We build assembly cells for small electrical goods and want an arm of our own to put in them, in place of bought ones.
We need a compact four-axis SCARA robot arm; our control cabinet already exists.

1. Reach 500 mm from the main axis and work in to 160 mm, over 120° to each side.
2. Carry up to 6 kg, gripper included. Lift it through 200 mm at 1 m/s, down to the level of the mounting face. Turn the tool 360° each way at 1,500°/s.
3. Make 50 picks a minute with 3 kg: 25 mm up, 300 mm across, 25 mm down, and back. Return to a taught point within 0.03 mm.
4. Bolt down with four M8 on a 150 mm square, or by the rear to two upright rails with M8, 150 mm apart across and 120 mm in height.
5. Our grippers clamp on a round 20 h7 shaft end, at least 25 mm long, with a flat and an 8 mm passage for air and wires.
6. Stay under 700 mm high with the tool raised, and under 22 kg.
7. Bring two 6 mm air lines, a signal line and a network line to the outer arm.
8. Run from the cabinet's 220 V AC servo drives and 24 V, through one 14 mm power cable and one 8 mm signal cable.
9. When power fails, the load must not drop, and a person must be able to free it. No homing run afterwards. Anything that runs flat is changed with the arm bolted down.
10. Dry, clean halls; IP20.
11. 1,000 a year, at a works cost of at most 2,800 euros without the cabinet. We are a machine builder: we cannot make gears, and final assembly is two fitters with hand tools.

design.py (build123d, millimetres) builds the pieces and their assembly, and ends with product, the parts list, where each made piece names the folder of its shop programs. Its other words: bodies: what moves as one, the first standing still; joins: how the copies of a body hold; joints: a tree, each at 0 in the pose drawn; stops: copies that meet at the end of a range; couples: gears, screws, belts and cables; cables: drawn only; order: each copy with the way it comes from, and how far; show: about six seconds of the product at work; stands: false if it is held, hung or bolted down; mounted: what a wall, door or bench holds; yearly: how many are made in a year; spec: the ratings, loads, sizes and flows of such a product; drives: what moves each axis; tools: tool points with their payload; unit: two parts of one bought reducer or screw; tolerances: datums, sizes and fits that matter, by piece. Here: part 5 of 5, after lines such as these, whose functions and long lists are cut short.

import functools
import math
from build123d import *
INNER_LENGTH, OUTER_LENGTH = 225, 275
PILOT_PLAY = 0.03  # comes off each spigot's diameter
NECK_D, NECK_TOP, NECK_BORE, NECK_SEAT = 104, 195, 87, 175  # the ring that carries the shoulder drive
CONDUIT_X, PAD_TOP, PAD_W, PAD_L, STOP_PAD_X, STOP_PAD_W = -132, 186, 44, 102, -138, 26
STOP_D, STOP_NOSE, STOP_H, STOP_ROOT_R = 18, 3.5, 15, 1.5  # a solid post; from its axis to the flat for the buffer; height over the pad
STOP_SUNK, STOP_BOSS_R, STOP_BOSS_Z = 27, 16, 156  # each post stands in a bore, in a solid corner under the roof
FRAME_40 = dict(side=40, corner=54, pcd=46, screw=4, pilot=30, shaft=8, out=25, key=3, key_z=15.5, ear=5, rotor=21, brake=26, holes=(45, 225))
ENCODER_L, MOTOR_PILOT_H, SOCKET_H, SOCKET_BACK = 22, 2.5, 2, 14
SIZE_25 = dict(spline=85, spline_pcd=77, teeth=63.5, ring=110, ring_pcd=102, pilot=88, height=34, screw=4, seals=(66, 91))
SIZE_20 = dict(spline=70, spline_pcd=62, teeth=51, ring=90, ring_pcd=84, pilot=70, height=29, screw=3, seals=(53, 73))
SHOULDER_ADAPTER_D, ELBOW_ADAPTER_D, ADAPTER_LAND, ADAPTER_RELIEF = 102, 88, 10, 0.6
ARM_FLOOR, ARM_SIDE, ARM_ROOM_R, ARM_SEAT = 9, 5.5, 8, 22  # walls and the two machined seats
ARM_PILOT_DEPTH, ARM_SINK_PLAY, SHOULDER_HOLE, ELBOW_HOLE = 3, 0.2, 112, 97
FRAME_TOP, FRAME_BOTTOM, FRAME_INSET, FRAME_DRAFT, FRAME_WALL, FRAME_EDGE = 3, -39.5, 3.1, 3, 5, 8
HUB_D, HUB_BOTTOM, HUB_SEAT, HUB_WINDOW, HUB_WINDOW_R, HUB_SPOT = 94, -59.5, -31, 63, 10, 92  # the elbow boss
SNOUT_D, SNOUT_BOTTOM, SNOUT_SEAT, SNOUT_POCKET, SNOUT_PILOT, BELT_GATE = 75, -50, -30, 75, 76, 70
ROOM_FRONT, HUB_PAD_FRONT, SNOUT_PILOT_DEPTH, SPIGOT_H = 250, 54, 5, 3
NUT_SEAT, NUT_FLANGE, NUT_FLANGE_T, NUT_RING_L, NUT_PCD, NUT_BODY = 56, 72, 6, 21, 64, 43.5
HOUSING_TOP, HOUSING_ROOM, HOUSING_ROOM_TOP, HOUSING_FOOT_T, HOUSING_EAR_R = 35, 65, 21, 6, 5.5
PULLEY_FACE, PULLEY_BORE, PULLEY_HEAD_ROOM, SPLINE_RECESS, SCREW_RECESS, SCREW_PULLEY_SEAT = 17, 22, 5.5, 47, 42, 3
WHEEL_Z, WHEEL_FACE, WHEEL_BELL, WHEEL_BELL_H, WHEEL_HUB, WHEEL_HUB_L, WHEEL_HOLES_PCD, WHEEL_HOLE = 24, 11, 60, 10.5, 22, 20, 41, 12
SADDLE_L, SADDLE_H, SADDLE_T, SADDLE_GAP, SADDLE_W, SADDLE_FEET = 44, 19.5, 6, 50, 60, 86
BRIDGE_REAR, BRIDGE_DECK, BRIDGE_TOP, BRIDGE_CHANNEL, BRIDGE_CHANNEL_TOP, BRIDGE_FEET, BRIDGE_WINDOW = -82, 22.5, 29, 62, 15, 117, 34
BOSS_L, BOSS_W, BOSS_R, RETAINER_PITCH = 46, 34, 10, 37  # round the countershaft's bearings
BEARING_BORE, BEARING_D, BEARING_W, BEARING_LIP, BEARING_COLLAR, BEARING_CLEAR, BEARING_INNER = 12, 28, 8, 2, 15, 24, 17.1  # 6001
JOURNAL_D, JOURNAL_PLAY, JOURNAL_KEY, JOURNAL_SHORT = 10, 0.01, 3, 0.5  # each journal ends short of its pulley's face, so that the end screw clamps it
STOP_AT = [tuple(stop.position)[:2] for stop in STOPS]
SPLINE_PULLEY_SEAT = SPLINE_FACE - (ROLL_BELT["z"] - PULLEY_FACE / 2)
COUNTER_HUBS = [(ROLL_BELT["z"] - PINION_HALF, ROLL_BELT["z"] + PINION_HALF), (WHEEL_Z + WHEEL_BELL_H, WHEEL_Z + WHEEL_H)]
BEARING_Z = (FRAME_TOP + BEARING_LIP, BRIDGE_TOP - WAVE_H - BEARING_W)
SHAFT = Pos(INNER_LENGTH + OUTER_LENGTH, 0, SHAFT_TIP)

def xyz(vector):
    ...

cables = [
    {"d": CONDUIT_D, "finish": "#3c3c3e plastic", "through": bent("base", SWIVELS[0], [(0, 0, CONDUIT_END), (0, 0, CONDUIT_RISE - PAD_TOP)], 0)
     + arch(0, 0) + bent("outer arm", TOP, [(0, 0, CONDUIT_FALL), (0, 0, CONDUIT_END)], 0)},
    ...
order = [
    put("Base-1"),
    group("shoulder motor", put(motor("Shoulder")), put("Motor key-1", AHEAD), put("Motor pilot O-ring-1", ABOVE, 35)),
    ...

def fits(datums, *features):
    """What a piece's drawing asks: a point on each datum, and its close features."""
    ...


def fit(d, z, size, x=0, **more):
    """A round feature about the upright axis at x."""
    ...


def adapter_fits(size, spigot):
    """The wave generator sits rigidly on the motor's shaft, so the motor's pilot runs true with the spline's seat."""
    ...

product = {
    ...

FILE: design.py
    "drives": [  # at these speeds the motors run at 2800 to 5000 of their greatest 6000 rpm; the main axes' peak torques are their reducers' limits
        {"joint": "shoulder", "by": ["Shoulder motor stator-1", "Shoulder motor rotor-1"], "rated": 39, "peak": 98, "speed": 400, "brake": False},
        {"joint": "elbow", "by": ["Elbow motor stator-1", "Elbow motor rotor-1"], "rated": 24, "peak": 56, "speed": 600, "brake": False},
        {"joint": "lift", "by": ["Lift motor stator-1", "Lift motor rotor-1"], "rated": 133, "peak": 400, "speed": 1100, "brake": True, "with": "roll"},
        {"joint": "roll", "by": ["Roll motor stator-1", "Roll motor rotor-1"], "rated": 3, "peak": 9, "speed": 1700, "brake": True},
    ],
    "tools": [{"on": "Ball screw spline shaft-1", "at": xyz(SHAFT.position), "payload_kg": 6}],
    "tolerances": {
        "Base": fits([[NECK_D / 2 - 1, 0, NECK_TOP]], fit(NECK_BORE, NECK_TOP - SPIGOT_H / 2, "H7"),
                     *[{"at": [x + STOP_D / 2, y, PAD_TOP - STOP_SUNK / 2], "size": "H8"} for x, y in STOP_AT]),
        "Shoulder stop post": fits([[0, 0, -STOP_SUNK]], fit(STOP_D - PILOT_PLAY, -STOP_SUNK / 2, "js8")),
        "Shoulder adapter": adapter_fits(SIZE_25, NECK_BORE),
        "Elbow adapter": adapter_fits(SIZE_20, ELBOW_ADAPTER_D),
        "Inner arm": fits([[SIZE_25["ring_pcd"] / 2, 0, ARM_SEAT]], fit(SIZE_25["pilot"], ARM_SEAT + ARM_PILOT_DEPTH / 2, "H7"),  # the two seats are parallel, and so are the axes
                          fit(SIZE_20["pilot"], -ARM_SEAT - ARM_PILOT_DEPTH / 2, "H7", INNER_LENGTH), {"at": [INNER_LENGTH + SIZE_20["ring_pcd"] / 2, 0, -ARM_SEAT], "place": 0.025}),
        "Outer arm frame": fits([[OUTER_LENGTH, NUT_PCD / 2, SNOUT_SEAT], [OUTER_LENGTH + NUT_SEAT / 2, 0, SNOUT_SEAT - 5]], fit(NUT_SEAT, SNOUT_SEAT - 5, "H7", OUTER_LENGTH),
                                fit(SNOUT_PILOT, FRAME_TOP - SPIGOT_H / 2, "H7", OUTER_LENGTH, position=0.04), fit(ELBOW_ADAPTER_D, HUB_BOTTOM + MOTOR_PILOT_H / 2, "H7")),
        "Screw nut housing": fits([[NUT_PCD / 2, 0, HOUSING_TOP], [NUT_SEAT / 2, 0, HOUSING_TOP - 5]], fit(NUT_SEAT, HOUSING_TOP - 5, "H7"),
                                  fit(SNOUT_PILOT - PILOT_PLAY, FRAME_TOP - SPIGOT_H / 2, "js7", position=0.03)),
        **{name: fits([[NUT_BODY / 2 - 1, 0, seat]], fit(NUT_BODY, seat / 2, "H7")) for name, seat in (("Spline nut pulley", SPLINE_PULLEY_SEAT), ("Screw nut pulley", SCREW_PULLEY_SEAT))},
        "Motor saddle": fits([[SADDLE_L / 2 - 2, 0, SADDLE_H]], fit(FRAME_40["pilot"], SADDLE_H - SADDLE_T / 2, "H7")),
        # the wave washer has 1.3 to 1.75 of room, and pushes with 33 to 42 N
        "Countershaft housing": fits([[BOSS_W / 2, BOSS_R, BRIDGE_TOP]], fit(BEARING_D, BEARING_Z[1], "H7"), {"at": [0, BEARING_D / 2 - 1, BEARING_Z[0]], "place": 0.05}),
        "Countershaft": fits([[BEARING_COLLAR / 2 - 0.5, 0, BEARING_Z[1]]], *[fit(BEARING_BORE, z + BEARING_W / 2, "js5") for z in BEARING_Z],
                             {"at": [BEARING_COLLAR / 2 - 0.5, 0, BEARING_Z[0] + BEARING_W], "place": 0.05},
                             *[{"at": [(JOURNAL_PLAY - JOURNAL_D) / 2, 0, sum(hub) / 2], "size": "js6"} for hub in COUNTER_HUBS]),
        "Countershaft pulley": fits([[-BEARING_COLLAR / 2, 0, WHEEL_BELL_H]], {"at": [-JOURNAL_D / 2, 0, WHEEL_BELL_H + WHEEL_HUB_L / 2], "size": "H7"}),
    },
    # Supply, all from the cabinet, where the breakers and fuses are. 220 V AC: one servo drive for each motor (shoulder 2.8 A rated and 8.5 A peak,
    # elbow 1.6 and 4.9 A, lift and roll 1 and 3 A each), by the orange trunk through the right gland to two sockets on the connector bracket, and from
    # their plugs by four orange cables of 4 x 0.5 mm2.
    # The two-channel stop circuit makes a category 1 stop: the drives brake at peak torque (the shoulder from full speed with 6 kg in 0.2 s and 45
    # degrees), then their torque is cut and both brakes drop. If a drive or the mains fails, a relay shorts each motor's windings through resistors.
    # 24 V, 1 A: the black four-core cable brings the brake output (2 x 0.25 A), the lamp output (20 mA), 24 V and 0 V from the harness plug to the brake
    # board, where brakes, lamp and release button plug in; the button changes both brakes over from their output to the 24 V
    # or, when that is gone, to the release battery's 27 V: a changeover relay on the board, held by the 24 V, picks between them.
    # The battery gives current only while the 24 V is gone and the button is pressed.
    # 5 V, 0.6 A: the encoders, by the green trunk through the left gland to the battery board, and from there one green cable to each encoder, whose
    # data pair goes to its drive. 3.6 V, 0.2 mA: two cells behind the name plate keep the encoders' turn count, each through 100 ohms and a diode.
    # The trunk's earth core, whose loop is the last to go taut, has a screw of its own on the base's earth lug, and a second screw there earths the
    # outer arm; panels and plates are bonded by their screws, on lands that are masked from the paint. The plugs on both boards latch.
    "cables": cables,
    "order": order,
    "show": [
        {"move": {"shoulder": -70, "elbow": 110, "roll": -180}, "seconds": 1.2},
        {"move": {"lift": -150}, "seconds": 0.6},
        {"move": {"lift": 0}, "seconds": 0.6},
        {"move": {"shoulder": 75, "elbow": -100, "roll": 200}, "seconds": 1.6},
        {"move": {"lift": -150}, "seconds": 0.6},
        {"move": {"lift": 0}, "seconds": 0.6},
        {"move": {"shoulder": 0, "elbow": 0, "roll": 0}, "seconds": 1.2},
    ],
    "stands": False,
    "mounted": ["Base-1"],
    "spec": {"grams": 19200, "volts": 220, "watts": 800, "ip": 20},
}
